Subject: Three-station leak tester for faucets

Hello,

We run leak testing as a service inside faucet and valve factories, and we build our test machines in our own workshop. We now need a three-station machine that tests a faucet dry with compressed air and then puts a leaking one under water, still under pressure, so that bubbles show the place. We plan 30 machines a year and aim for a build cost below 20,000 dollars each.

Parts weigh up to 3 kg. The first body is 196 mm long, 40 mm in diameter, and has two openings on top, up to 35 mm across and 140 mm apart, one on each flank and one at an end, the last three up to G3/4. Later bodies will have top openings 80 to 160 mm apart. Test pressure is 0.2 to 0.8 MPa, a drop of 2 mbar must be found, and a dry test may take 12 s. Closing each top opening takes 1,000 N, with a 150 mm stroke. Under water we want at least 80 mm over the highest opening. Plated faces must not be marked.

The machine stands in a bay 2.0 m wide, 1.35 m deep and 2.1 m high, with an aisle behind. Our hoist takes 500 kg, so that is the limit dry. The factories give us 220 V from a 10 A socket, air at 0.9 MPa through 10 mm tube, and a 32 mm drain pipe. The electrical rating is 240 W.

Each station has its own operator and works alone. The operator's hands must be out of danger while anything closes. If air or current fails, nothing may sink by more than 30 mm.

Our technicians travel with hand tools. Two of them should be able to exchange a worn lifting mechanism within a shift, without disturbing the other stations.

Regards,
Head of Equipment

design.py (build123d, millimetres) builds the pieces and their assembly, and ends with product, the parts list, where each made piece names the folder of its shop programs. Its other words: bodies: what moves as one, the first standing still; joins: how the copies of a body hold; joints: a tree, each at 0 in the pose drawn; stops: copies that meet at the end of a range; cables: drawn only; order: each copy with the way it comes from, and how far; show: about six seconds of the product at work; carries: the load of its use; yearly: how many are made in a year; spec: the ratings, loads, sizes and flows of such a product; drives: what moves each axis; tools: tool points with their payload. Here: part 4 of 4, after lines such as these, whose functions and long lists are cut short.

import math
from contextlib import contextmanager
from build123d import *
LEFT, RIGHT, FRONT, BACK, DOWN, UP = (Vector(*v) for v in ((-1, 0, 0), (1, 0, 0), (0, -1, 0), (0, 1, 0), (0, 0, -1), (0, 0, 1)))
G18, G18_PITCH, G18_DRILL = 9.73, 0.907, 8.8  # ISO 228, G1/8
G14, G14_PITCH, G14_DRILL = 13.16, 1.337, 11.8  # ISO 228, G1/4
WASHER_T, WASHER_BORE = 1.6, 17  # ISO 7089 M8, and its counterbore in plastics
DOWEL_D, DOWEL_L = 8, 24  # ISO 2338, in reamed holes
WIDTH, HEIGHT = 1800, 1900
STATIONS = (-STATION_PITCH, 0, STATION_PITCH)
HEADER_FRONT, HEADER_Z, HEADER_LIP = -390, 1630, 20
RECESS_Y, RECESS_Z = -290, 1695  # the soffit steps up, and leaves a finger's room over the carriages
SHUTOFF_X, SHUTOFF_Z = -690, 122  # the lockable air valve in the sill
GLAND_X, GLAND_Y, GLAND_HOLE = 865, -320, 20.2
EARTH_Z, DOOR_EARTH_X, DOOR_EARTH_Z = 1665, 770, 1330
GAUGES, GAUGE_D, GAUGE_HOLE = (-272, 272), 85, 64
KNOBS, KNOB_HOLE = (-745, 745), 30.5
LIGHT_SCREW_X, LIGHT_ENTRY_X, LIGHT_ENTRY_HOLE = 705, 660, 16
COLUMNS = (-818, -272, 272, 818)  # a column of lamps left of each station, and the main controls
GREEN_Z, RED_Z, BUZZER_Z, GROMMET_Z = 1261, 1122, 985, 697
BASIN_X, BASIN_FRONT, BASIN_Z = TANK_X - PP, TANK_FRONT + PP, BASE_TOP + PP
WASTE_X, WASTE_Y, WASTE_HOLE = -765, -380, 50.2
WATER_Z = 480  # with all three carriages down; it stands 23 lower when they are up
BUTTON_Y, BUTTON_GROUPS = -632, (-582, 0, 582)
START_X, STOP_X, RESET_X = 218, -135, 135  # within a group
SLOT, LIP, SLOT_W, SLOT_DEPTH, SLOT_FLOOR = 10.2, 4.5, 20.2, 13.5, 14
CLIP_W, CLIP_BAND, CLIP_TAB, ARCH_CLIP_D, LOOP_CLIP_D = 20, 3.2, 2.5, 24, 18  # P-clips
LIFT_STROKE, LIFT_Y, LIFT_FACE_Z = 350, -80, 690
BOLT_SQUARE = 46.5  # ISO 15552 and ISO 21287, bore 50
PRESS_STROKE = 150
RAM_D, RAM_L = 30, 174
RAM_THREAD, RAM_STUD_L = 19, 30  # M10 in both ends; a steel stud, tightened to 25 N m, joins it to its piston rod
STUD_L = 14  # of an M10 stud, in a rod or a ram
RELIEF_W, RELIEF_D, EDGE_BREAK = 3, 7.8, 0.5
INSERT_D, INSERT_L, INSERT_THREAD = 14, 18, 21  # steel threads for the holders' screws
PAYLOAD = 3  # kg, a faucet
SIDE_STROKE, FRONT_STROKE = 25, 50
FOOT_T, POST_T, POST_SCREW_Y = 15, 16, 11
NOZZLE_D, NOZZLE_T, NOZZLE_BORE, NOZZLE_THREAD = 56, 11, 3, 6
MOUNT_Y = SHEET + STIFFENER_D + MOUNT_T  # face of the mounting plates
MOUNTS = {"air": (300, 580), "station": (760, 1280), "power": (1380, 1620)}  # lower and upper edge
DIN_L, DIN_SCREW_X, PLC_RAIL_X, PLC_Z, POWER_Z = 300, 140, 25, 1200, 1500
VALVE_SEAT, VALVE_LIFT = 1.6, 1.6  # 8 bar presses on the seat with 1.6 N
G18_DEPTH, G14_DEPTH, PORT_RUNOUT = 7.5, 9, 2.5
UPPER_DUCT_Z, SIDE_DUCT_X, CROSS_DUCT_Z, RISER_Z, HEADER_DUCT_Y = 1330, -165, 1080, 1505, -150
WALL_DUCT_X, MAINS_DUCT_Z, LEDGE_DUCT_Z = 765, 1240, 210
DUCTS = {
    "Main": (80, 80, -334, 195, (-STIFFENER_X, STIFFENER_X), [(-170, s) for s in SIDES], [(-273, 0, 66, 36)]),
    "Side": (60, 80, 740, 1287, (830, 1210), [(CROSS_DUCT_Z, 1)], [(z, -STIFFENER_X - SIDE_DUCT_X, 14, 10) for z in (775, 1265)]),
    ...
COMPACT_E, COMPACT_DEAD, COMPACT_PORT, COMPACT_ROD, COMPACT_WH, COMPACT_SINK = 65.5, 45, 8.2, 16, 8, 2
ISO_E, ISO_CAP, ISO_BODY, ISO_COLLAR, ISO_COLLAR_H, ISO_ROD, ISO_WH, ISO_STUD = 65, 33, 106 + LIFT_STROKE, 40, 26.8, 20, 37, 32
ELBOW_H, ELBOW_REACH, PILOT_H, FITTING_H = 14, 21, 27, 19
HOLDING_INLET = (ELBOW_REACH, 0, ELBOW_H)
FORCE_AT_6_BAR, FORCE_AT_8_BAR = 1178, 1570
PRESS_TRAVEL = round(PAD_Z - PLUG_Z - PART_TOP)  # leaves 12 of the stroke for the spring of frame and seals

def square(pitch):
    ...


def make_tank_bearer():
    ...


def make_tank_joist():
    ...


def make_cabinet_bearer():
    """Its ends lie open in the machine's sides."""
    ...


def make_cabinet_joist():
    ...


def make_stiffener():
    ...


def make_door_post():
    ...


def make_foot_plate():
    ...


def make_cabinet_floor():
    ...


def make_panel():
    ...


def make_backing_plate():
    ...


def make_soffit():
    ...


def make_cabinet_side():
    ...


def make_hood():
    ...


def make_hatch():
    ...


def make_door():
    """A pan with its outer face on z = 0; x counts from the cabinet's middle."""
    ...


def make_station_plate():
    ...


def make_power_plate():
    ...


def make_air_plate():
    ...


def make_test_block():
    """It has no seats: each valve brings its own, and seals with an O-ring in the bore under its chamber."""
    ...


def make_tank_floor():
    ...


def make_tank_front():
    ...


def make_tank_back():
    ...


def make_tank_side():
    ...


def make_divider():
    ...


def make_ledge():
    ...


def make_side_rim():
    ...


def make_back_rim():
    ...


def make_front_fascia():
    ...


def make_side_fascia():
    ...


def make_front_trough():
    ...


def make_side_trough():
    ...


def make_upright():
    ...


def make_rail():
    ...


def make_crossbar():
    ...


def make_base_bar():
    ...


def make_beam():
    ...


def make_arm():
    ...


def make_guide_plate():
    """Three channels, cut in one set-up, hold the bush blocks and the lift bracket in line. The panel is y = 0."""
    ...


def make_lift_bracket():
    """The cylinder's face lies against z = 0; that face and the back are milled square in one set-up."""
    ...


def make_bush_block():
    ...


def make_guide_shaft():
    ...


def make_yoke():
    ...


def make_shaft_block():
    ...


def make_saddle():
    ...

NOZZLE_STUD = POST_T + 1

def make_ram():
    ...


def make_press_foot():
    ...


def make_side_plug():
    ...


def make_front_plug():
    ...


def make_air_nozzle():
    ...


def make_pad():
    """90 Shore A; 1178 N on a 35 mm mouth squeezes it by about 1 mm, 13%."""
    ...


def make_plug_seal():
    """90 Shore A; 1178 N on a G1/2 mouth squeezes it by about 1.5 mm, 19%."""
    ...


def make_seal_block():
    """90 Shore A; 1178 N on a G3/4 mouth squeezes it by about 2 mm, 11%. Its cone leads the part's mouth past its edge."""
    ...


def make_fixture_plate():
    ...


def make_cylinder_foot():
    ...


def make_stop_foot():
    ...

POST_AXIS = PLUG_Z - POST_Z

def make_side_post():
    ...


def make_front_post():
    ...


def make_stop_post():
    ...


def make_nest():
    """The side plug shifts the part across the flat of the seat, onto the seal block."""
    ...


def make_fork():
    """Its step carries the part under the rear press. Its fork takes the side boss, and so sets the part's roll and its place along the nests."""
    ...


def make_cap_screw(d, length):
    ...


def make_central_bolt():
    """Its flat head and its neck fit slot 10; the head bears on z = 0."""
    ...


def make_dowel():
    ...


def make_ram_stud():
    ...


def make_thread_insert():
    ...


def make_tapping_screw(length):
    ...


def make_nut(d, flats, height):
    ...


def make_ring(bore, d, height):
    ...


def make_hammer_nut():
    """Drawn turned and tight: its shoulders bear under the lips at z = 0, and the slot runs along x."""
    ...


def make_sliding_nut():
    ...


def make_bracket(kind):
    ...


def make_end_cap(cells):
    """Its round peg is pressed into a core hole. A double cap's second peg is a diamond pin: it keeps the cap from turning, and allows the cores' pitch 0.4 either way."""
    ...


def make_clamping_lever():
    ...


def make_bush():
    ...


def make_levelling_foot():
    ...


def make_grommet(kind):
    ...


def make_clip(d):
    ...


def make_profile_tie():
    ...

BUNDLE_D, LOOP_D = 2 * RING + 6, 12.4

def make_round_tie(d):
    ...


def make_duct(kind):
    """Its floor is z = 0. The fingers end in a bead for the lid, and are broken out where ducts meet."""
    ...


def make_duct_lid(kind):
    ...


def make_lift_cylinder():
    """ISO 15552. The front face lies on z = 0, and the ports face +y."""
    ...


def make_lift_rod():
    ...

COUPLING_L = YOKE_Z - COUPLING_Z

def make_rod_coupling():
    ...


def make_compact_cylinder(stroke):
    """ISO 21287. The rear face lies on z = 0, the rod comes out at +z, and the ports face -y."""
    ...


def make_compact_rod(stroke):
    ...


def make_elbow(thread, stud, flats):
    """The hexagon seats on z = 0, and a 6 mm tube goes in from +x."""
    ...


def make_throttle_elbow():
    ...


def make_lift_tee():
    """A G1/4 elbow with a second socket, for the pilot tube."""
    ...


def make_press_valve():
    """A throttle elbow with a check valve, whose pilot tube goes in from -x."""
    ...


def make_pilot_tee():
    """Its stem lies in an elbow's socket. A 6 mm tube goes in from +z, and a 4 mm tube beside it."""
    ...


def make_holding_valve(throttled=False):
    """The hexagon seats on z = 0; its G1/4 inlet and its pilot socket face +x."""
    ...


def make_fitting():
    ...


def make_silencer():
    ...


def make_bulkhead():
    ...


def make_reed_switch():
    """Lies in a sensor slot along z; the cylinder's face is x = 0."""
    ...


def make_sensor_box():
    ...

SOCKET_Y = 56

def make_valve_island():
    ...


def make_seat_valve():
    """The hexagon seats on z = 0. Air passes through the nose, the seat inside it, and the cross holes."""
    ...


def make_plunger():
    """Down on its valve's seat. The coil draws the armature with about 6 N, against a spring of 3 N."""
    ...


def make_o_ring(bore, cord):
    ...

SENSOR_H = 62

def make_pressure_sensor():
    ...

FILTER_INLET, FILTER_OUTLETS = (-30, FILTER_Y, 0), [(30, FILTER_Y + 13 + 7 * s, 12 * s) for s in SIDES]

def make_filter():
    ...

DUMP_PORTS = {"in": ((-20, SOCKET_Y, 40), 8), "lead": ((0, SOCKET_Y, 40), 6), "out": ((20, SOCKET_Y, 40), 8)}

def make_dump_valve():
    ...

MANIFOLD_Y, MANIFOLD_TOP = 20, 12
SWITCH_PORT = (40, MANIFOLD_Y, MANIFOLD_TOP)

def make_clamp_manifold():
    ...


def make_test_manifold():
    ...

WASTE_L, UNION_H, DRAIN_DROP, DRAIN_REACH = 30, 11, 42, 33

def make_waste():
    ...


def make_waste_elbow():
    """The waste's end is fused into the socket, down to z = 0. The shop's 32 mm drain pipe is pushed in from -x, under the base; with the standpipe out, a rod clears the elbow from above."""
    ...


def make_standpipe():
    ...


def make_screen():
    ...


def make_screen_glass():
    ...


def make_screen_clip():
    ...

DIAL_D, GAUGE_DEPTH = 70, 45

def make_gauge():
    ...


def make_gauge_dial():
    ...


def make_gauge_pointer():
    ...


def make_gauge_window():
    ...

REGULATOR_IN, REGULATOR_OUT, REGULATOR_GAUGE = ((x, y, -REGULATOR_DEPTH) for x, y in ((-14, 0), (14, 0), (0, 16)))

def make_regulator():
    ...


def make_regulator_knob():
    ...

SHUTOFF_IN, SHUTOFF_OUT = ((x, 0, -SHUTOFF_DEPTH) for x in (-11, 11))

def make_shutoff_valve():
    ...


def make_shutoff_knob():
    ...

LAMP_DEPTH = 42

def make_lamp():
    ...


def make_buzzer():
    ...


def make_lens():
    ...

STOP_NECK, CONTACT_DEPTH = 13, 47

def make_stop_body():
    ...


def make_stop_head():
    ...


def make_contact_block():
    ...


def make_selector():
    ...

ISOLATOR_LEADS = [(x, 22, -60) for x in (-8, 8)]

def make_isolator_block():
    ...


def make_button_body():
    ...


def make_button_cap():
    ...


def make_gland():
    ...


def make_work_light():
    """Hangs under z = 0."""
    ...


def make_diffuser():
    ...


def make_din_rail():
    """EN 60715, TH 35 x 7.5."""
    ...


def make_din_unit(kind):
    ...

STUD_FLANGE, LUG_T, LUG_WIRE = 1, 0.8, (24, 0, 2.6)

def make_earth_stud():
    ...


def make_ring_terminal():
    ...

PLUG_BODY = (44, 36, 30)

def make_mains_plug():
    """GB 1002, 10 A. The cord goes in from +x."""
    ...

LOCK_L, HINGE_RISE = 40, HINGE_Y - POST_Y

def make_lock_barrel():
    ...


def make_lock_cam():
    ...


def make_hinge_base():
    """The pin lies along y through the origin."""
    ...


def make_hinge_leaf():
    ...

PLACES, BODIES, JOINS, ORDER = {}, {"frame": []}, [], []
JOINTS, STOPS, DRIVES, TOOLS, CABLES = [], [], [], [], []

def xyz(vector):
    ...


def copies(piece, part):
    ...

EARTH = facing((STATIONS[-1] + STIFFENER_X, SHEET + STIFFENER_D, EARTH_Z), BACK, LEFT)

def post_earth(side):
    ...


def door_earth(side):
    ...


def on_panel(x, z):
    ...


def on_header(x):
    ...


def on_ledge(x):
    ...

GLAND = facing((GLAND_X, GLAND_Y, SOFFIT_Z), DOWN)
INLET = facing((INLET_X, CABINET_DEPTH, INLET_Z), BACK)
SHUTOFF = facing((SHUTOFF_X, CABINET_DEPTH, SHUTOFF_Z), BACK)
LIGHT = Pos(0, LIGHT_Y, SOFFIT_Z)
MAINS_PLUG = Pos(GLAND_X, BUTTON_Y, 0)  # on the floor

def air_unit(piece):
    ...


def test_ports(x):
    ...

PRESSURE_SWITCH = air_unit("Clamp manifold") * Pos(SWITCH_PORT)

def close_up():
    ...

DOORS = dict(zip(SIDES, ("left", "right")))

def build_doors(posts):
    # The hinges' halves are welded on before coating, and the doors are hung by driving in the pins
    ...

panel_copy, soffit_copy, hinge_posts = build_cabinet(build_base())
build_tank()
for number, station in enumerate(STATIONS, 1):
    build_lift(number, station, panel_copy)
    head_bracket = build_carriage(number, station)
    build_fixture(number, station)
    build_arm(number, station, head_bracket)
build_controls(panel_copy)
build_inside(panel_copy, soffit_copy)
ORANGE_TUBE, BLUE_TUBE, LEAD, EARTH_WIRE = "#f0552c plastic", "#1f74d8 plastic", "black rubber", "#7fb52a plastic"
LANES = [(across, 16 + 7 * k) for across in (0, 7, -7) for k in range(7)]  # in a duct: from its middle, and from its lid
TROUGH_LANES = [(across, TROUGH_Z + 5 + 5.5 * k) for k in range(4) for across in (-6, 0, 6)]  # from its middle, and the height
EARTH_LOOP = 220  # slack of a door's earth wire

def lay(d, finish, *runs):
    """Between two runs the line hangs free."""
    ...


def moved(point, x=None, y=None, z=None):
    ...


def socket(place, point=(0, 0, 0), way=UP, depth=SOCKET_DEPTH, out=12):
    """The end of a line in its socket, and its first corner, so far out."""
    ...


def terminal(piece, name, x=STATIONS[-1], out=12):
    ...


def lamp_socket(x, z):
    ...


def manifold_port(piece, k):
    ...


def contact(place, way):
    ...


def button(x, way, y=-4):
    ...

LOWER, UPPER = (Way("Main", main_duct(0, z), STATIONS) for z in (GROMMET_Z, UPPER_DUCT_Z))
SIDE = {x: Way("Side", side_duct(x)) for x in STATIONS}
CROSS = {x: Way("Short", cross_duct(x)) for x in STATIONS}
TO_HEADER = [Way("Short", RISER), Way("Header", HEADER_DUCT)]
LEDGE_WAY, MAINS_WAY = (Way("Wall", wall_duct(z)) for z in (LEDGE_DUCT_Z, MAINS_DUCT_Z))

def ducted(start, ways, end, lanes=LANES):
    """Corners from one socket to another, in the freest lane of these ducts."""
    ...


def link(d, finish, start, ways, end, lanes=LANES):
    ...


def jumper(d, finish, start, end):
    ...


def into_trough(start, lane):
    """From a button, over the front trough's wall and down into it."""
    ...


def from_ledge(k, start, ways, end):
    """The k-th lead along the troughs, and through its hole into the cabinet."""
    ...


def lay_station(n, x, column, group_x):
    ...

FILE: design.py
def lay_supplies():
    last, block, safety = STATIONS[-1], "Terminal block", "Safety relay"
    # The mains has a duct of its own.
    plug = socket(MAINS_PLUG, (PLUG_BODY[0] / 2, 0, PLUG_BODY[2] / 2), RIGHT, out=50)
    lane, breaker = LANES[7], terminal("Breaker", "mains", out=55)
    # The cord runs straight up from the plug, close past the rim and out of the door's way.
    cord = [*plug, Vector(GLAND_X, GLAND_Y, HEADER_Z - 5), moved(GLAND.position, z=RECESS_Z + 25), moved(MAINS_WAY.point(0, lane), z=RECESS_Z + 25)]
    lay(9, LEAD, ("frame", ducted(cord, [MAINS_WAY], breaker + [moved(breaker[1], x=WALL_DUCT_X - 45)], [lane])))
    for piece, name, out, point in (("Breaker", "switch", 35, ISOLATOR_LEADS[1]), ("Power supply", "in", 55, ISOLATOR_LEADS[0])):
        start, end = terminal(piece, name, out=out), socket(on_panel(COLUMNS[-1], RED_Z), point, BACK)
        link(5, LEAD, start + [moved(start[1], x=WALL_DUCT_X - 70)], [MAINS_WAY], end + [moved(end[1], x=WALL_DUCT_X, z=MAINS_DUCT_Z - 20)])
    start, lug = terminal("Breaker", "earth")[0], socket(EARTH * Pos(Z=STUD_FLANGE), LUG_WIRE, RIGHT)[0]
    jumper(3, EARTH_WIRE, [start, moved(start, z=lug.Z)], [lug, moved(lug, x=start.X)])
    jumper(3, EARTH_WIRE, terminal("Breaker", "supply earth", out=20), terminal("Power supply", "earth", out=20))
    for s, name in DOORS.items():
        on_post, on_door = (socket(stud(s) * Pos(Z=STUD_FLANGE), LUG_WIRE, RIGHT)[0] for stud in (post_earth, door_earth))
        low, middle = DOOR_EARTH_Z - EARTH_LOOP, (on_post + on_door) / 2
        lay(3, EARTH_WIRE, ("frame", [on_post, on_post + DOWN * 30]), (f"{name} door", [moved(middle, z=low + 30), moved(middle, z=low), moved(on_door, z=low), on_door]))
    # 24 V
    for out, name, piece, other in ((45, "in", "Power supply", "out"), (35, "relay", safety, "power"), (25, "valves", safety, "valves")):
        jumper(6, LEAD, terminal(block, name, out=out), terminal(piece, other, out=out))
    link(6, LEAD, terminal(block, "light"), [UPPER, *TO_HEADER], socket(LIGHT, (LIGHT_ENTRY_X, 0, 0)))
    lamp, stop = lamp_socket(COLUMNS[-1], GREEN_Z)[0], contact(on_panel(COLUMNS[-1], BUZZER_Z), LEFT)[0]
    behind_switch = MOUNT_Y + SOCKET_Y
    link(4, LEAD, terminal(block, "lamp"), [UPPER, SIDE[last], CROSS[last]], [lamp, moved(lamp, y=behind_switch), moved(lamp, y=behind_switch, z=CROSS_DUCT_Z)])
    link(5, LEAD, terminal(safety, "main"), [UPPER, SIDE[last], CROSS[last]], [stop, moved(stop, x=WALL_DUCT_X), Vector(WALL_DUCT_X, behind_switch - 15, CROSS_DUCT_Z)])
    stops = [(contact(on_ledge(g + STOP_X), LEFT), contact(on_ledge(g + STOP_X), RIGHT)) for g in BUTTON_GROUPS]
    resets = [(button(g + RESET_X, LEFT), button(g + RESET_X, RIGHT, 4)) for g in BUTTON_GROUPS]
    for k, (name, chain) in enumerate((("ledge", stops), ("reset", resets)), 3 * len(STATIONS)):
        for (_, start), (end, _) in zip(chain, chain[1:]):
            jumper(5, LEAD, into_trough(start, TROUGH_LANES[k]), into_trough(end, TROUGH_LANES[k]))
        from_ledge(k, chain[-1][1], [SIDE[last], UPPER], terminal(safety, name))
    dump = {name: socket(air_unit("Dump valve"), point, out=30) for name, (point, _) in DUMP_PORTS.items()}
    link(6, LEAD, terminal(safety, "dump"), [UPPER, SIDE[last], LOWER], dump["lead"])
    link(4, LEAD, terminal(block, "pressure"), [UPPER, SIDE[last], LOWER], socket(PRESSURE_SWITCH, (0, 0, SENSOR_H), out=4))
    # Air
    jumper(10, BLUE_TUBE, socket(INLET, (0, 0, -24), DOWN, 18, 76), socket(SHUTOFF, SHUTOFF_IN, DOWN, out=40))
    inlet = socket(air_unit("Air filter"), FILTER_INLET, LEFT, out=80)
    jumper(10, BLUE_TUBE, socket(SHUTOFF, SHUTOFF_OUT, DOWN, out=90), inlet + [moved(inlet[1], z=SHUTOFF_Z)])
    upward = [LOWER, SIDE[STATIONS[1]], *TO_HEADER]
    for k, (knob, gauge, finish, end) in enumerate(zip(KNOBS, GAUGES, (BLUE_TUBE, ORANGE_TUBE), (dump["in"], manifold_port("Test manifold", 0)))):
        port, outlet = (lambda point: socket(on_header(knob), point, DOWN)), socket(air_unit("Air filter"), FILTER_OUTLETS[k], RIGHT, out=80 - 20 * k)
        link(8, BLUE_TUBE, outlet + [moved(outlet[1], z=MOUNTS["air"][1])], upward, port(REGULATOR_IN))
        link(8, finish, end, upward, port(REGULATOR_OUT))
        link(6, BLUE_TUBE, port(REGULATOR_GAUGE), TO_HEADER[1:], socket(on_header(gauge), (0, 0, -GAUGE_DEPTH), DOWN))
    link(8, BLUE_TUBE, dump["out"], [LOWER], manifold_port("Clamp manifold", 0))


for number, station in enumerate(STATIONS, 1):
    lay_station(number, station, COLUMNS[number - 1], BUTTON_GROUPS[number - 1])
lay_supplies()
close_up()
build_doors(hinge_posts)


# ---------------------------------------------------------------- the pieces

PIECES = {}
BLUE, IVORY, CREAM = "#0b72b5 paint", "#e4e1cf plastic", "#ddd6b4 plastic"
BLACK, GREY, GREEN, RED, DARK_RED = "#1c1e20 plastic", "#b9bcbd plastic", "#149447 plastic", "#d8232f plastic", "#5c1720 plastic"


def made(material, finish, *names, **words):
    for name in names:
        PIECES[name] = {"folder": name.lower().replace(" ", "_"), "material": material, "finish": finish, **words}


def bought(name, what, material=None, finish=None, grams=None, *threads, **words):
    words |= {key: value for key, value in dict(material=material, finish=finish, grams=grams, threads=list(threads)).items() if value}
    PIECES[name] = {"bought": what, **words}


def thread(male, d, pitch, start, end):
    points = [list(p) if isinstance(p, tuple) else [0, 0, p] for p in (start, end)]
    return {"male": male, "d": d, "pitch": pitch, "from": points[0], "to": points[1]}


def bolt_holes(z0, z1):
    return [thread(False, 8, 1.25, (x, y, z0), (x, y, z1)) for x, y in square(BOLT_SQUARE)]


made("mild steel S235", BLUE, "Tank bearer", "Tank joist", "Cabinet bearer", "Cabinet joist", "Foot plate", "Stiffener", "Backing plate", "Door post")
made("steel DC01", BLUE, "Cabinet floor", "Panel", "Soffit", "Cabinet side", "Hood", "Hatch", "Door")
made("aluminium 5052-H32", "aluminium", "Station plate", "Power plate", "Air plate")
made("PP", IVORY, "Tank floor", "Tank front", "Tank back", "Tank side", "Divider", "Ledge", "Side rim", "Back rim", "Front fascia", "Side fascia", "Front trough", "Side trough")
made("aluminium 6063-T6", "aluminium", "Upright", "Rail", "Crossbar", "Base bar", "Beam", "Arm")
made("aluminium 6061-T6", "blue anodised aluminium", "Guide plate")
made("aluminium 6061-T6", "aluminium", "Lift bracket", "Bush block", "Yoke", "Shaft block", "Saddle", "Side post", "Front post", "Test block")
made("aluminium 6061-T6", "aluminium", "Stop post", threads=[thread(False, 10, 1.5, (POST_T, 0, POST_AXIS), (0, 0, POST_AXIS))])
made("aluminium 6061-T6", "aluminium", "Ram", threads=[thread(False, 10, 1.5, RAM_L, RAM_L - RAM_THREAD), thread(False, 10, 1.5, 0, RAM_THREAD)])
made("stainless steel 304", "stainless steel", "Guide shaft")
made("stainless steel 303", "stainless steel", "Side plug", "Front plug")

made("stainless steel 303", "stainless steel", "Press foot", threads=[thread(True, 10, 1.5, -RELIEF_W, -STUD_L)])
made("stainless steel 303", "stainless steel", "Air nozzle", threads=[thread(True, 10, 1.5, -RELIEF_W, -NOZZLE_STUD), thread(False, 5, 0.8, -NOZZLE_STUD, NOZZLE_THREAD - NOZZLE_STUD)])
made("aluminium 6061-T6", "gold anodised aluminium", "Cylinder foot", "Stop foot")
made("acetal (POM)", CREAM, "Fixture plate", "Nest", "Fork")
made("rubber NBR", "#c9bd7a rubber", "Pad", "Plug seal", "Seal block")

for d, length in ((4, 6), (4, 10), (4, 45), (8, 10), (8, 12), (8, 16), (8, 20), (8, 25), (8, 30), (8, 35), (8, 40), (10, 30)):
    bought(f"Screw M{d}x{length}", f"ISO4762 M{d}x{length}", finish="stainless steel")
for size in ("M6", "M16", "M16x1.5"):
    bought(f"Nut {size}", f"ISO4032 {size}", finish="stainless steel")
bought("Weld nut", "hexagon weld nut DIN 929 M16", "mild steel S235", BLUE, 28, thread(False, 16, 2, 0, 13))
bought("Dowel", f"ISO2338 {DOWEL_D}x{DOWEL_L}", finish="stainless steel")
bought("Ram stud", f"ROD M10x{RAM_STUD_L}", finish="stainless steel")  # A2-70
bought("Central bolt", "central bolt M12 x 30 for profile 45, slot 10, stainless", "stainless steel 304", "stainless steel", 34, thread(True, 12, 1.75, -LIP - 1, -30))
bought("Washer M8", "ISO7089 M8", finish="stainless steel")
bought("Tapping screw", "TAPPING 4.2x13")
bought("Rim screw", "TAPPING 4.2x25", finish="stainless steel")
bought("O-ring", "ORING 5.5x1.5")
bought("Thread insert", "threaded insert M8 in M14 x 18, slotted, stainless", "stainless steel 303", "stainless steel", 12, thread(True, INSERT_D, 2, 0, -INSERT_L), thread(False, 8, 1.25, 0, -INSERT_L))
bought("Hammer nut", "hammer nut for profile 45, slot 10, M8, stainless", "stainless steel 304", "stainless steel", 6.6, thread(False, 8, 1.25, 2.5, -6))
bought("Sliding nut", "sliding T-nut 30 mm with guide tongue for profile 45, slot 10, M8, stainless", "stainless steel 304", "stainless steel", 35, thread(False, 8, 1.25, 6, -6))
bought("Corner bracket", "die-cast corner bracket 45 x 45 for profile 45", "aluminium A380", "aluminium", 62)
bought("Rail bracket", "die-cast corner bracket 45 x 90 for profile 45", "aluminium A380", "aluminium", 165)
bought("Head bracket", "die-cast corner bracket 90 x 90 for profile 45", "aluminium A380", "aluminium", 380)
bought("Rail cap", "end cap for profile 45 x 45", "PA6", "#33373a plastic", 9)
bought("Arm cap", "end cap for profile 45 x 90", "PA6", "#24272b plastic", 19)
bought("Clamping lever", "adjustable clamping lever M8 x 35, lever 78 mm, zinc", "zinc", "black paint", 115, thread(True, 8, 1.25, 0, -35))
bought("Bush", "flanged plain bush 25 x 28 x 21.5, flange 35, plastic", "acetal (POM)", "#4a4a48 plastic", 4.7)
bought("Levelling foot", "levelling foot M16 x 50, base 80", "mild steel S235", "zinc steel", 260, thread(True, 16, 2, 35, 85))
for kind, lines in (("Bundle", "nine 6 mm and one 7 mm line"), ("Lift", "two 6 mm and two 3 mm lines"), ("Ledge", "eleven 5 mm lines")):
    bought(f"{kind} grommet", f"sealing grommet for a 32 mm hole, pierced for {lines}, IP65", "rubber EPDM", "#b8bdb8 rubber", 8)
bought("Blind grommet", "blind rubber grommet for a 32 mm hole, IP65", "rubber EPDM", "black rubber", 10)
for name, length, grams in (("Profile", 250, 1.5), ("Arch", 120, 0.8), ("Loop", 100, 0.5)):
    bought(f"{name} tie", f"cable tie 4.8 x {length}, nylon, 220 N", "PA6", "white plastic", grams, flexible=True)
for name, d, grams in (("Arch", ARCH_CLIP_D, 16), ("Loop", LOOP_CLIP_D, 13)):
    bought(f"{name} clip", f"rubber-lined P-clip {d} mm, band 20, for M8", "aluminium 5052-H32", "aluminium", grams)
for kind, (width, depth, start, end, *_) in DUCTS.items():
    backing = "" if DUCTS[kind][4] else ", self-adhesive"
    bought(f"{kind} duct", f"slotted wiring duct {width} x {depth}{backing}, cut to {end - start}", "PVC", GREY, round((end - start) * (width + 1.1 * depth) * 0.0028))
    bought(f"{kind} lid", f"lid for wiring duct {width} wide, cut to {end - start}", "PVC", GREY, round((end - start) * (width + 14) * 0.0021))

LIFT_UNIT = "ISO air cylinder 50 x 350, corrosion-resistant, cushioned, magnetic piston, 1178 N at 6 bar"
bought("Lift cylinder", LIFT_UNIT, "aluminium 6063-T6", "aluminium", 1900, *bolt_holes(0, -16), *[thread(False, G14, G14_PITCH, (0, ISO_E / 2, z), (0, ISO_E / 2 - 10, z)) for z in (-ISO_CAP / 2, ISO_CAP / 2 - ISO_BODY)])
bought("Lift rod", LIFT_UNIT, "stainless steel 304", "stainless steel", 1240, thread(True, 16, 1.5, ISO_WH, ISO_WH + ISO_STUD))
bought("Rod coupling", "floating rod coupling M16 x 1.5", "stainless steel 304", "stainless steel", 340, thread(False, 16, 1.5, 0, ISO_STUD + 3), thread(True, 16, 1.5, COUPLING_L, COUPLING_L + 34))
for stroke, body_grams, rod_grams in ((SIDE_STROKE, 593, 94), (FRONT_STROKE, 695, 133), (PRESS_STROKE, 1103, 290)):
    unit, length = f"compact air cylinder 50 x {stroke}, corrosion-resistant, magnetic piston, inside thread M10, 1178 N at 6 bar", COMPACT_DEAD + stroke
    ports = [thread(False, G18, G18_PITCH, (0, -COMPACT_E / 2, z), (0, G18_DEPTH - COMPACT_E / 2, z)) for z in (COMPACT_PORT, length - COMPACT_PORT)]
    bought(f"Cylinder {stroke}", unit, "aluminium 6063-T6", "aluminium", body_grams, *bolt_holes(COMPACT_SINK, 16), *bolt_holes(length, length - 16), *ports)
    bought(f"Rod {stroke}", unit, "stainless steel 304", "stainless steel", rod_grams, thread(False, 10, 1.5, length + COMPACT_WH, length + COMPACT_WH - 16))
bought("Throttle elbow", "push-in elbow with exhaust throttle, G1/8, tube 6", "brass C360", "#2c5f9e plastic", 22, thread(True, G18, G18_PITCH, 0, -6))
bought("Press valve", "push-in elbow with exhaust throttle, pilot-operated check valve and manual bleed, G1/8, tube 6, pilot tube 4, 10 bar", "brass C360", "nickel", 40, thread(True, G18, G18_PITCH, 0, -6))
bought("Pilot tee", "push-in branch with a 6 mm stem, for tubes 6 and 4", "PA6", "#2c5f9e plastic", 5)
bought("Plain elbow", "push-in swivel elbow G1/8, tube 6", "brass C360", "#2c5f9e plastic", 14, thread(True, G18, G18_PITCH, 0, -6))
bought("Lift tee", "push-in swivel fitting G1/4 with two outlets, tubes 6 and 4", "brass C360", "nickel", 40, thread(True, G14, G14_PITCH, 0, -8))
HOLDING_THREADS = thread(True, G14, G14_PITCH, 0, -8), thread(False, G14, G14_PITCH, HOLDING_INLET, (ELBOW_REACH - G14_DEPTH, 0, ELBOW_H))
bought("Holding valve", "pilot-operated check valve for a cylinder's port, with manual bleed, G1/4, pilot tube 4, 10 bar", "brass C360", "nickel", 75, *HOLDING_THREADS)
bought("Upper holding valve", "pilot-operated check valve for a cylinder's port, with exhaust throttle and manual bleed, G1/4, pilot tube 4, 10 bar", "brass C360", "nickel", 85, *HOLDING_THREADS)
bought("Nozzle elbow", "push-in elbow M5, tube 6", "brass C360", "nickel", 8, thread(True, 5, 0.8, 0, -4))
bought("Fitting", "push-in fitting G1/8, tube 6", "brass C360", "nickel", 9, thread(True, G18, G18_PITCH, 0, -6))
bought("Silencer", "sintered exhaust silencer G1/8", "brass C360", "brass", 9, thread(True, G18, G18_PITCH, 0, -6))
bought("Air inlet", "push-in bulkhead union M20 x 1.5, tube 10", "brass C360", "nickel", 60, thread(True, 20, 1.5, 0, -24))
bought("Reed switch", "reed switch for a cylinder's slot, 24 V, IP68, with clamp screw", "PA6", BLACK, 5)
bought("Sensor box", "passive distributor for eight cylinder switches, 24 V, IP67", "PA6", BLACK, 60)
bought("Valve island", "valve island 24 V 1.5 W: four 5/2 valves with spring return, one 5/3 valve with exhaust centre; five exhaust throttles, silenced, tubes 6 and 8", "aluminium 6061-T6", "aluminium", 1400)
for name, rest in (("Fill", "closed"), ("Vent", "open")):
    unit = f"2/2 cartridge solenoid valve G1/4 with its own 1.6 mm soft seat, bubble-tight, normally {rest}, 10 bar, 24 V 5 W"
    bought(f"{name} valve", unit, "brass C360", BLACK, 110, thread(True, G14, G14_PITCH, 0, -7))
    bought(f"{name} plunger", unit, "stainless steel 430", "stainless steel", 15)
bought("Pressure sensor", "precision pressure transmitter 0 to 10 bar, G1/8, 24 V, RS-485, repeats to 1 mbar", "stainless steel 304", "stainless steel", 80, thread(True, G18, G18_PITCH, 0, -6))
bought("Pressure switch", "pressure switch 1 to 10 bar, G1/8, 24 V, 1 NO, set to 5.5 bar", "stainless steel 304", "stainless steel", 80, thread(True, G18, G18_PITCH, 0, -6))
bought("Air filter", "air filter 5 um with drain, 10 bar", "aluminium A380", GREY, 480)
bought("Dump valve", "soft-start and dump valve, two channels, self-monitoring, 24 V 2 x 2 W, silenced, tube 8", "aluminium 6061-T6", "aluminium", 1100)
SHUTOFF_UNIT = "3/2 shut-off and exhaust valve for panel mounting, can be padlocked, 10 bar, tube 10"
bought("Shut-off valve", SHUTOFF_UNIT, "aluminium A380", GREY, 220, thread(True, 30, 1.5, 0, 10))
bought("Shut-off knob", SHUTOFF_UNIT, "PA6", RED, 12)
bought("Clamp manifold", "air distributor, four push-in ports for tube 8 and one port G1/8", "aluminium 6061-T6", "aluminium", 210, thread(False, G18, G18_PITCH, SWITCH_PORT, (*SWITCH_PORT[:2], MANIFOLD_TOP - G18_DEPTH)))
bought("Test manifold", "air distributor, one push-in port for tube 8 and three for tube 6", "aluminium 6061-T6", "aluminium", 210)
bought("Waste", "weld-in tank outlet 50 mm with flange", "PP", GREY, 27)
bought("Waste elbow", "elbow with a 50 mm socket for fusion welding and a 32 mm push-fit socket", "PP", GREY, 40)
bought("Standpipe", "overflow standpipe 40 mm with O-ring, for a tank outlet", "PP", GREY, 128)

CONTROL_THREAD = thread(True, 22, 1.5, 0, -STOP_NECK)
for name, cap, what, finish in (("Green lamp", "Green lens", "signal lamp 22 mm, LED, 24 V 0.5 W, green", GREEN), ("Red lamp", "Red lens", "signal lamp 22 mm, LED, 24 V 0.5 W, red", RED)):
    bought(name, what, "PA6", BLACK, 14, thread(True, 22, 1.5, 0, -LAMP_DEPTH))
    bought(cap, what, "PC", finish, 4)
bought("Buzzer", "panel buzzer 22 mm, 24 V 0.5 W", "PA6", DARK_RED, 18, thread(True, 22, 1.5, 0, -LAMP_DEPTH))
for name, finish, contacts in (("Start", GREEN, "1 NO and 1 NC"), ("Reset", RED, "2 NO")):
    what = f"{name.lower()} push button 22 mm, flush, {contacts}, 24 V, IP65"
    bought(f"{name} button", what, "zinc", "chrome", 38, CONTROL_THREAD)
    bought(f"{name} cap", what, "PC", finish, 2)
STOP_UNIT, SWITCH_UNIT = "emergency stop button 22 mm, 40 mm head, twist release, 2 NC, IP65", "switch-disconnector IEC 60947-3 for a 22 mm hole, 2 poles, 250 V 20 A, handle can be padlocked, IP66"
bought("Stop button", STOP_UNIT, "PA6", BLACK, 14, CONTROL_THREAD)
bought("Stop head", STOP_UNIT, "PA6", RED, 14)
bought("Stop contacts", STOP_UNIT, "PA6", BLACK, 28)
bought("Main switch", SWITCH_UNIT, "PA6", BLACK, 18, CONTROL_THREAD)
bought("Switch contacts", SWITCH_UNIT, "PA6", BLACK, 110)
bought("Control nut", "ring nut M22 x 1.5", "PA6", BLACK, 2, thread(False, 22, 1.5, 0, 5))
SCREEN_UNIT, GAUGE_UNIT = "touch screen 5.7 inch, 24 V 6 W", "panel pressure gauge 63 mm, 0 to 1 MPa"
bought("Screen", SCREEN_UNIT, "ABS", "#2c3a48 plastic", 480)
bought("Screen glass", SCREEN_UNIT, "glass", "#0c1220 plastic", 22)
bought("Screen clip", "mounting clip frame for a 5.7 inch touch screen", "PA6", BLACK, 40)
bought("Gauge", GAUGE_UNIT, "stainless steel 304", "chrome", 170, thread(True, GAUGE_HOLE - 1, 1.5, 0, -28))
bought("Gauge dial", GAUGE_UNIT, "aluminium 5052-H32", "white paint", 10)
bought("Gauge pointer", GAUGE_UNIT, "aluminium 5052-H32", "black paint", 0.4)
bought("Gauge window", GAUGE_UNIT, "PC", "clear", 9)
bought("Gauge nut", "ring nut M63 x 1.5", "PA6", BLACK, 15, thread(False, GAUGE_HOLE - 1, 1.5, 0, 8))
REGULATOR_UNIT = "precision air regulator for panel mounting, 0.05 to 0.85 MPa"
bought("Regulator", REGULATOR_UNIT, "aluminium A380", GREY, 330, thread(True, 30, 1.5, 0, 10))
bought("Regulator knob", REGULATOR_UNIT, "PA6", DARK_RED, 22)
bought("Panel nut", "panel nut M30 x 1.5", "PA6", BLACK, 4, thread(False, 30, 1.5, 0, 6))
LIGHT_UNIT = "sealed LED batten 1380 mm, 24 V 28 W, IP65"
bought("Work light", LIGHT_UNIT, "aluminium 6063-T6", "white paint", 900)
bought("Diffuser", LIGHT_UNIT, "PC", "white plastic", 260)
bought("Cable gland", "cable gland M20 x 1.5 with strain relief", "PA6", BLACK, 12, thread(True, 20, 1.5, 0, -8))
bought("Locknut M20", "locknut M20 x 1.5", "brass C360", "nickel", 10, thread(False, 20, 1.5, 0, 6))
bought("DIN rail", f"DIN rail TH 35 x 7.5, {DIN_L} mm", "galvanised steel DX51D", "zinc steel", 107)
bought("Controller", "PLC 24 V 8 W, 24 inputs, 16 transistor outputs, two serial ports, DIN clip", "ABS", GREY, 620)
bought("Two-hand relay", "two-hand safety controller, ISO 13851 type IIIC, 24 V 3 W, with inputs for position switches and two pairs of contacts 3 A, DIN clip", "PA6", "#e3c21c plastic", 380)
bought("Breaker", "residual-current breaker with overcurrent trip 220 V 6 A 30 mA and earth terminal, DIN clip", "PA6", "white plastic", 210)
bought("Power supply", "power supply 220 V to 24 V 10 A 240 W, DIN clip", "aluminium 5052-H32", "aluminium", 900)
bought("Safety relay", "safety relay 24 V 4 W, two channels, monitored manual reset, contacts 6 A, three signal contacts, DIN clip", "PA6", "#e3c21c plastic", 450)
bought("Terminal block", "fused terminal block 24 V, DIN clip", "PA6", GREY, 300)
bought("Earth stud", "weld stud M6 x 16", "mild steel S235", "copper", 3.7, thread(True, 6, 1, 1, 16))
bought("Earth lug", "crimp ring terminal M6", "copper", "tin", 2)
bought("Toothed washer", "toothed lock washer DIN 6798 A, M6", "spring steel", "zinc steel", 0.4)
bought("Mains plug", "mains plug GB 1002, 250 V 10 A, earthed", "PVC", BLACK, 45)
LOCK_UNIT, HINGE_UNIT = "cam lock 19 x 40, cam 45, quarter turn with detent", "weld-on cabinet hinge 100 mm with loose pin, opens 270 degrees"
bought("Lock barrel", LOCK_UNIT, "zinc", "chrome", 40, thread(True, 19, 1, 0, -LOCK_L))
bought("Lock cam", LOCK_UNIT, "zinc", "chrome", 46)
bought("Lock nut", "lock nut M19 x 1", "mild steel S235", "zinc steel", 3, thread(False, 19, 1, 0, 3))
bought("Hinge base", HINGE_UNIT, "mild steel S235", BLUE, 95)
bought("Hinge leaf", HINGE_UNIT, "mild steel S235", BLUE, 60)


# The states of a test
CLAMPED = {"rear press": PRESS_TRAVEL, "front press": PRESS_TRAVEL}
SEALED = {"side plug": SIDE_STROKE, "front plug": FRONT_STROKE}  # a part would stop both after 14
FILLING = {"fill valve": VALVE_LIFT, "vent valve": -VALVE_LIFT}
TEST_BAR, PRESS_FORCE, WATER_WEIGHT = 8, 1000, 3500
FIRST_PORTS = {name: xyz((place * Pos(ELBOW_REACH - 2, 0, ELBOW_H)).position) for name, place in test_ports(STATIONS[0]).items()}


def at_stations(state):
    return {f"{joint} {n}": value for n in range(1, len(STATIONS) + 1) for joint, value in state.items()}


if __name__ == "__main__":
    assembly = Compound(children=[
        *copies("Tank bearer", make_tank_bearer()),  # Tank bearer
        *copies("Tank joist", make_tank_joist()),  # Tank joist
        *copies("Cabinet bearer", make_cabinet_bearer()),  # Cabinet bearer
        *copies("Cabinet joist", make_cabinet_joist()),  # Cabinet joist
        *copies("Foot plate", make_foot_plate()),  # Foot plate
        *copies("Stiffener", make_stiffener()),  # Stiffener
        *copies("Backing plate", make_backing_plate()),  # Backing plate
        *copies("Door post", make_door_post()),  # Door post
        *copies("Cabinet floor", make_cabinet_floor()),  # Cabinet floor
        *copies("Panel", make_panel()),  # Panel
        *copies("Soffit", make_soffit()),  # Soffit
        *copies("Cabinet side", make_cabinet_side()),  # Cabinet side
        *copies("Hood", make_hood()),  # Hood
        *copies("Hatch", make_hatch()),  # Hatch
        *copies("Door", make_door()),  # Door
        *copies("Station plate", make_station_plate()),  # Station plate
        *copies("Power plate", make_power_plate()),  # Power plate
        *copies("Air plate", make_air_plate()),  # Air plate
        *copies("Tank floor", make_tank_floor()),  # Tank floor
        *copies("Tank front", make_tank_front()),  # Tank front
        *copies("Tank back", make_tank_back()),  # Tank back
        *copies("Tank side", make_tank_side()),  # Tank side
        *copies("Divider", make_divider()),  # Divider
        *copies("Ledge", make_ledge()),  # Ledge
        *copies("Side rim", make_side_rim()),  # Side rim
        *copies("Back rim", make_back_rim()),  # Back rim
        *copies("Front fascia", make_front_fascia()),  # Front fascia
        *copies("Side fascia", make_side_fascia()),  # Side fascia
        *copies("Front trough", make_front_trough()),  # Front trough
        *copies("Side trough", make_side_trough()),  # Side trough
        *copies("Upright", make_upright()),  # Upright
        *copies("Rail", make_rail()),  # Rail
        *copies("Crossbar", make_crossbar()),  # Crossbar
        *copies("Base bar", make_base_bar()),  # Base bar
        *copies("Beam", make_beam()),  # Beam
        *copies("Arm", make_arm()),  # Arm
        *copies("Guide plate", make_guide_plate()),  # Guide plate
        *copies("Bush block", make_bush_block()),  # Bush block
        *copies("Yoke", make_yoke()),  # Yoke
        *copies("Shaft block", make_shaft_block()),  # Shaft block
        *copies("Saddle", make_saddle()),  # Saddle
        *copies("Side post", make_side_post()),  # Side post
        *copies("Front post", make_front_post()),  # Front post
        *copies("Test block", make_test_block()),  # Test block
        *copies("Stop post", make_stop_post()),  # Stop post
        *copies("Ram", make_ram()),  # Ram
        *copies("Lift bracket", make_lift_bracket()),  # Lift bracket
        *copies("Guide shaft", make_guide_shaft()),  # Guide shaft
        *copies("Side plug", make_side_plug()),  # Side plug
        *copies("Front plug", make_front_plug()),  # Front plug
        *copies("Press foot", make_press_foot()),  # Press foot
        *copies("Air nozzle", make_air_nozzle()),  # Air nozzle
        *copies("Cylinder foot", make_cylinder_foot()),  # Cylinder foot
        *copies("Stop foot", make_stop_foot()),  # Stop foot
        *copies("Fixture plate", make_fixture_plate()),  # Fixture plate
        *copies("Nest", make_nest()),  # Nest
        *copies("Fork", make_fork()),  # Fork
        *copies("Pad", make_pad()),  # Pad
        *copies("Plug seal", make_plug_seal()),  # Plug seal
        *copies("Seal block", make_seal_block()),  # Seal block
        *copies("Screw M4x6", make_cap_screw(4, 6)),  # Screw M4x6
        *copies("Screw M4x10", make_cap_screw(4, 10)),  # Screw M4x10
        *copies("Screw M4x45", make_cap_screw(4, 45)),  # Screw M4x45
        *copies("Screw M8x10", make_cap_screw(8, 10)),  # Screw M8x10
        *copies("Screw M8x12", make_cap_screw(8, 12)),  # Screw M8x12
        *copies("Screw M8x16", make_cap_screw(8, 16)),  # Screw M8x16
        *copies("Screw M8x20", make_cap_screw(8, 20)),  # Screw M8x20
        *copies("Screw M8x25", make_cap_screw(8, 25)),  # Screw M8x25
        *copies("Screw M8x30", make_cap_screw(8, 30)),  # Screw M8x30
        *copies("Screw M8x35", make_cap_screw(8, 35)),  # Screw M8x35
        *copies("Screw M8x40", make_cap_screw(8, 40)),  # Screw M8x40
        *copies("Screw M10x30", make_cap_screw(10, 30)),  # Screw M10x30
        *copies("Nut M6", make_nut(6, 10, 5.2)),  # Nut M6
        *copies("Nut M16", make_nut(16, 24, 14.8)),  # Nut M16
        *copies("Nut M16x1.5", make_nut(16, 24, 14.8)),  # Nut M16x1.5
        *copies("Weld nut", make_nut(16, 24, 13)),  # Weld nut
        *copies("Dowel", make_dowel()),  # Dowel
        *copies("Ram stud", make_ram_stud()),  # Ram stud
        *copies("Central bolt", make_central_bolt()),  # Central bolt
        *copies("Washer M8", make_ring(8.4, 16, WASHER_T)),  # Washer M8
        *copies("Tapping screw", make_tapping_screw(13)),  # Tapping screw
        *copies("Rim screw", make_tapping_screw(25)),  # Rim screw
        *copies("O-ring", make_o_ring(5.5, 1.5)),  # O-ring
        *copies("Thread insert", make_thread_insert()),  # Thread insert
        *copies("Hammer nut", make_hammer_nut()),  # Hammer nut
        *copies("Sliding nut", make_sliding_nut()),  # Sliding nut
        *copies("Corner bracket", make_bracket("Corner bracket")),  # Corner bracket
        *copies("Rail bracket", make_bracket("Rail bracket")),  # Rail bracket
        *copies("Head bracket", make_bracket("Head bracket")),  # Head bracket
        *copies("Rail cap", make_end_cap(1)),  # Rail cap
        *copies("Arm cap", make_end_cap(2)),  # Arm cap
        *copies("Clamping lever", make_clamping_lever()),  # Clamping lever
        *copies("Bush", make_bush()),  # Bush
        *copies("Levelling foot", make_levelling_foot()),  # Levelling foot
        *copies("Bundle grommet", make_grommet("Bundle")),  # Bundle grommet
        *copies("Lift grommet", make_grommet("Lift")),  # Lift grommet
        *copies("Ledge grommet", make_grommet("Ledge")),  # Ledge grommet
        *copies("Blind grommet", make_grommet("Blind")),  # Blind grommet
        *copies("Profile tie", make_profile_tie()),  # Profile tie
        *copies("Arch tie", make_round_tie(BUNDLE_D)),  # Arch tie
        *copies("Loop tie", make_round_tie(LOOP_D)),  # Loop tie
        *copies("Arch clip", make_clip(ARCH_CLIP_D)),  # Arch clip
        *copies("Loop clip", make_clip(LOOP_CLIP_D)),  # Loop clip
        *copies("Main duct", make_duct("Main")),  # Main duct
        *copies("Main lid", make_duct_lid("Main")),  # Main lid
        *copies("Side duct", make_duct("Side")),  # Side duct
        *copies("Side lid", make_duct_lid("Side")),  # Side lid
        *copies("Short duct", make_duct("Short")),  # Short duct
        *copies("Short lid", make_duct_lid("Short")),  # Short lid
        *copies("Wall duct", make_duct("Wall")),  # Wall duct
        *copies("Wall lid", make_duct_lid("Wall")),  # Wall lid
        *copies("Header duct", make_duct("Header")),  # Header duct
        *copies("Header lid", make_duct_lid("Header")),  # Header lid
        *copies("Lift cylinder", make_lift_cylinder()),  # Lift cylinder
        *copies("Lift rod", make_lift_rod()),  # Lift rod
        *copies("Rod coupling", make_rod_coupling()),  # Rod coupling
        *copies("Cylinder 25", make_compact_cylinder(SIDE_STROKE)),  # Cylinder 25
        *copies("Rod 25", make_compact_rod(SIDE_STROKE)),  # Rod 25
        *copies("Cylinder 50", make_compact_cylinder(FRONT_STROKE)),  # Cylinder 50
        *copies("Rod 50", make_compact_rod(FRONT_STROKE)),  # Rod 50
        *copies("Cylinder 150", make_compact_cylinder(PRESS_STROKE)),  # Cylinder 150
        *copies("Rod 150", make_compact_rod(PRESS_STROKE)),  # Rod 150
        *copies("Throttle elbow", make_throttle_elbow()),  # Throttle elbow
        *copies("Press valve", make_press_valve()),  # Press valve
        *copies("Pilot tee", make_pilot_tee()),  # Pilot tee
        *copies("Plain elbow", make_elbow(G18, 6, 13)),  # Plain elbow
        *copies("Lift tee", make_lift_tee()),  # Lift tee
        *copies("Holding valve", make_holding_valve()),  # Holding valve
        *copies("Upper holding valve", make_holding_valve(throttled=True)),  # Upper holding valve
        *copies("Nozzle elbow", make_elbow(5, 4, 8)),  # Nozzle elbow
        *copies("Fitting", make_fitting()),  # Fitting
        *copies("Silencer", make_silencer()),  # Silencer
        *copies("Air inlet", make_bulkhead()),  # Air inlet
        *copies("Reed switch", make_reed_switch()),  # Reed switch
        *copies("Sensor box", make_sensor_box()),  # Sensor box
        *copies("Valve island", make_valve_island()),  # Valve island
        *copies("Fill valve", make_seat_valve()),  # Fill valve
        *copies("Fill plunger", make_plunger()),  # Fill plunger
        *copies("Vent valve", make_seat_valve()),  # Vent valve
        *copies("Vent plunger", make_plunger()),  # Vent plunger
        *copies("Pressure sensor", make_pressure_sensor()),  # Pressure sensor
        *copies("Pressure switch", make_pressure_sensor()),  # Pressure switch
        *copies("Air filter", make_filter()),  # Air filter
        *copies("Dump valve", make_dump_valve()),  # Dump valve
        *copies("Shut-off valve", make_shutoff_valve()),  # Shut-off valve
        *copies("Shut-off knob", make_shutoff_knob()),  # Shut-off knob
        *copies("Clamp manifold", make_clamp_manifold()),  # Clamp manifold
        *copies("Test manifold", make_test_manifold()),  # Test manifold
        *copies("Waste", make_waste()),  # Waste
        *copies("Waste elbow", make_waste_elbow()),  # Waste elbow
        *copies("Standpipe", make_standpipe()),  # Standpipe
        *copies("Green lamp", make_lamp()),  # Green lamp
        *copies("Green lens", make_lens()),  # Green lens
        *copies("Red lamp", make_lamp()),  # Red lamp
        *copies("Red lens", make_lens()),  # Red lens
        *copies("Buzzer", make_buzzer()),  # Buzzer
        *copies("Start button", make_button_body()),  # Start button
        *copies("Start cap", make_button_cap()),  # Start cap
        *copies("Reset button", make_button_body()),  # Reset button
        *copies("Reset cap", make_button_cap()),  # Reset cap
        *copies("Stop button", make_stop_body()),  # Stop button
        *copies("Stop head", make_stop_head()),  # Stop head
        *copies("Stop contacts", make_contact_block()),  # Stop contacts
        *copies("Main switch", make_selector()),  # Main switch
        *copies("Switch contacts", make_isolator_block()),  # Switch contacts
        *copies("Control nut", make_nut(22, 29, 5)),  # Control nut
        *copies("Screen", make_screen()),  # Screen
        *copies("Screen glass", make_screen_glass()),  # Screen glass
        *copies("Screen clip", make_screen_clip()),  # Screen clip
        *copies("Gauge", make_gauge()),  # Gauge
        *copies("Gauge dial", make_gauge_dial()),  # Gauge dial
        *copies("Gauge pointer", make_gauge_pointer()),  # Gauge pointer
        *copies("Gauge window", make_gauge_window()),  # Gauge window
        *copies("Gauge nut", make_ring(GAUGE_HOLE - 1, 78, 8)),  # Gauge nut
        *copies("Regulator", make_regulator()),  # Regulator
        *copies("Regulator knob", make_regulator_knob()),  # Regulator knob
        *copies("Panel nut", make_nut(30, 36, 6)),  # Panel nut
        *copies("Work light", make_work_light()),  # Work light
        *copies("Diffuser", make_diffuser()),  # Diffuser
        *copies("Cable gland", make_gland()),  # Cable gland
        *copies("Locknut M20", make_nut(20, 26, 6)),  # Locknut M20
        *copies("DIN rail", make_din_rail()),  # DIN rail
        *copies("Controller", make_din_unit("Controller")),  # Controller
        *copies("Two-hand relay", make_din_unit("Two-hand relay")),  # Two-hand relay
        *copies("Breaker", make_din_unit("Breaker")),  # Breaker
        *copies("Power supply", make_din_unit("Power supply")),  # Power supply
        *copies("Safety relay", make_din_unit("Safety relay")),  # Safety relay
        *copies("Terminal block", make_din_unit("Terminal block")),  # Terminal block
        *copies("Earth stud", make_earth_stud()),  # Earth stud
        *copies("Earth lug", make_ring_terminal()),  # Earth lug
        *copies("Toothed washer", make_ring(6.4, 11, LUG_T)),  # Toothed washer
        *copies("Mains plug", make_mains_plug()),  # Mains plug
        *copies("Lock barrel", make_lock_barrel()),  # Lock barrel
        *copies("Lock cam", make_lock_cam()),  # Lock cam
        *copies("Lock nut", make_nut(19, 22, 3)),  # Lock nut
        *copies("Hinge base", make_hinge_base()),  # Hinge base
        *copies("Hinge leaf", make_hinge_leaf()),  # Hinge leaf
    ])

product = {
    "name": "Three-station air and immersion leak tester",
    "yearly": 30,
    "pieces": PIECES,
    "bodies": BODIES,
    "joins": JOINS,
    "joints": JOINTS,
    "stops": STOPS,
    "drives": DRIVES,
    "tools": TOOLS,
    # Supply: 220 V, 6 A, by the cord to the breaker, through both poles of the main switch to the power supply.
    # Earth: from the cord to the power supply and to a stud on the cabinet; each door has a wire from its post.
    # 24 V, 10 A, from the power supply to the terminal block; from there work light 1.2 A, mains lamp, pressure switch, safety relay and each controller, 1.5 A.
    # Stop: the four stop buttons lie in series on both channels of the safety relay. Its contacts feed the dump valve and, by the terminal block, every valve coil.
    #   When they open, the clamp air is dumped, so that presses and plugs lose their force, and the check valve in its lower port keeps each press from sinking; the parts are vented, and the holding valves in both ports of its cylinder stop each carriage where it is.
    #   A signal contact tells each controller, which clears its outputs. The relay closes again only when a reset button (second contacts, in parallel) is pressed and let go.
    # Two hands: each start button has a lead of its own, with both contacts, to its station's two-hand relay. The island's coils return through that relay's contacts, whatever the controller does.
    #   The lift moves only while both buttons are held. So do presses and plugs, which spring back when one is let go, until all four switches tell the relay that they have closed on the part.
    # Each controller: outputs to the valve island (lift, two presses, two plugs; 0.06 A a coil), fill and vent valve (0.2 A), two lamps and the buzzer;
    #   inputs from the lift's two reed switches, the eight of presses and plugs (by sensor box and two-hand relay), that relay, reset, stop, and the pressure switch (in its supply cable);
    #   screen and pressure sensor hang on its serial ports. It fills only with all four closed and 0.55 MPa of clamp air, and shows "unload" when all four are home.
    #   The air test finds a drop of 2 mbar; finer leaks show as bubbles.
    # Air, 0.9 MPa: inlet, shut-off valve, filter, two regulators with their gauges. One feeds the valve islands (0.6 MPa) through dump valve and clamp manifold, the other the test blocks (0.2 to 0.8 MPa).
    #   Lift: each line opens the other port's holding valve. At rest both lines are vented and both chambers stay full. The upper valve's throttle sets the way up, the island's the way down.
    #   Presses: the upper line opens the check valve in the lower port, from a tee ahead of the upper throttle.
    "cables": CABLES,
    "order": ORDER,
    "show": [
        {"move": at_stations(SEALED), "seconds": 0.5},  # first and together, while the part can still shift onto its seals
        {"move": at_stations(CLAMPED), "seconds": 1},
        {"move": at_stations(FILLING | {"lift": -LIFT_STROKE}), "seconds": 1.8},
        {"move": at_stations({"lift": 0}), "seconds": 1.8},
        {"move": at_stations(dict.fromkeys(FILLING, 0)), "seconds": 0.2},  # vented before it is let go
        {"move": at_stations(dict.fromkeys(CLAMPED | SEALED, 0)), "seconds": 1},
    ],
    # The water's weight spreads evenly over the tank's floor
    "carries": [{"on": ["Tank floor-1"], "newtons": WATER_WEIGHT}, {"on": ["Nest-1", "Nest-2", "Fork-1"], "newtons": 10 * PAYLOAD}],
    "spec": {
        "size": [WIDTH, 1200, HEIGHT],
        "grams": 400000,
        "volts": 220,
        "watts": 240,  # the power supply's rating; the machine draws about 150
        "work": [{"drive": "front press 1", "by": "fluid", "out": "front press 1", "travel": PRESS_STROKE, "newtons": PRESS_FORCE, "rated": FORCE_AT_6_BAR}],
        "loads": [{"in": "Test block-1", "bar": TEST_BAR}, {"joint": "front press 1", "newtons": FORCE_AT_6_BAR}, {"joint": "side plug 1", "newtons": FORCE_AT_6_BAR}],  # these close within the carriage
        "flows": [
            {"of": "air", "bar": TEST_BAR, "in": FIRST_PORTS["in"], "out": FIRST_PORTS["out"], "open": at_stations(FILLING), "shut": at_stations(FILLING | {"fill valve": 0}), "bore": 1.5},
            {"of": "water", "bar": 0, "in": [WASTE_X, WASTE_Y, WATER_Z - 5], "out": [WASTE_X - DRAIN_REACH + 5, WASTE_Y, BASIN_Z - WASTE_L - DRAIN_DROP], "bore": 28},
        ],
    },
}
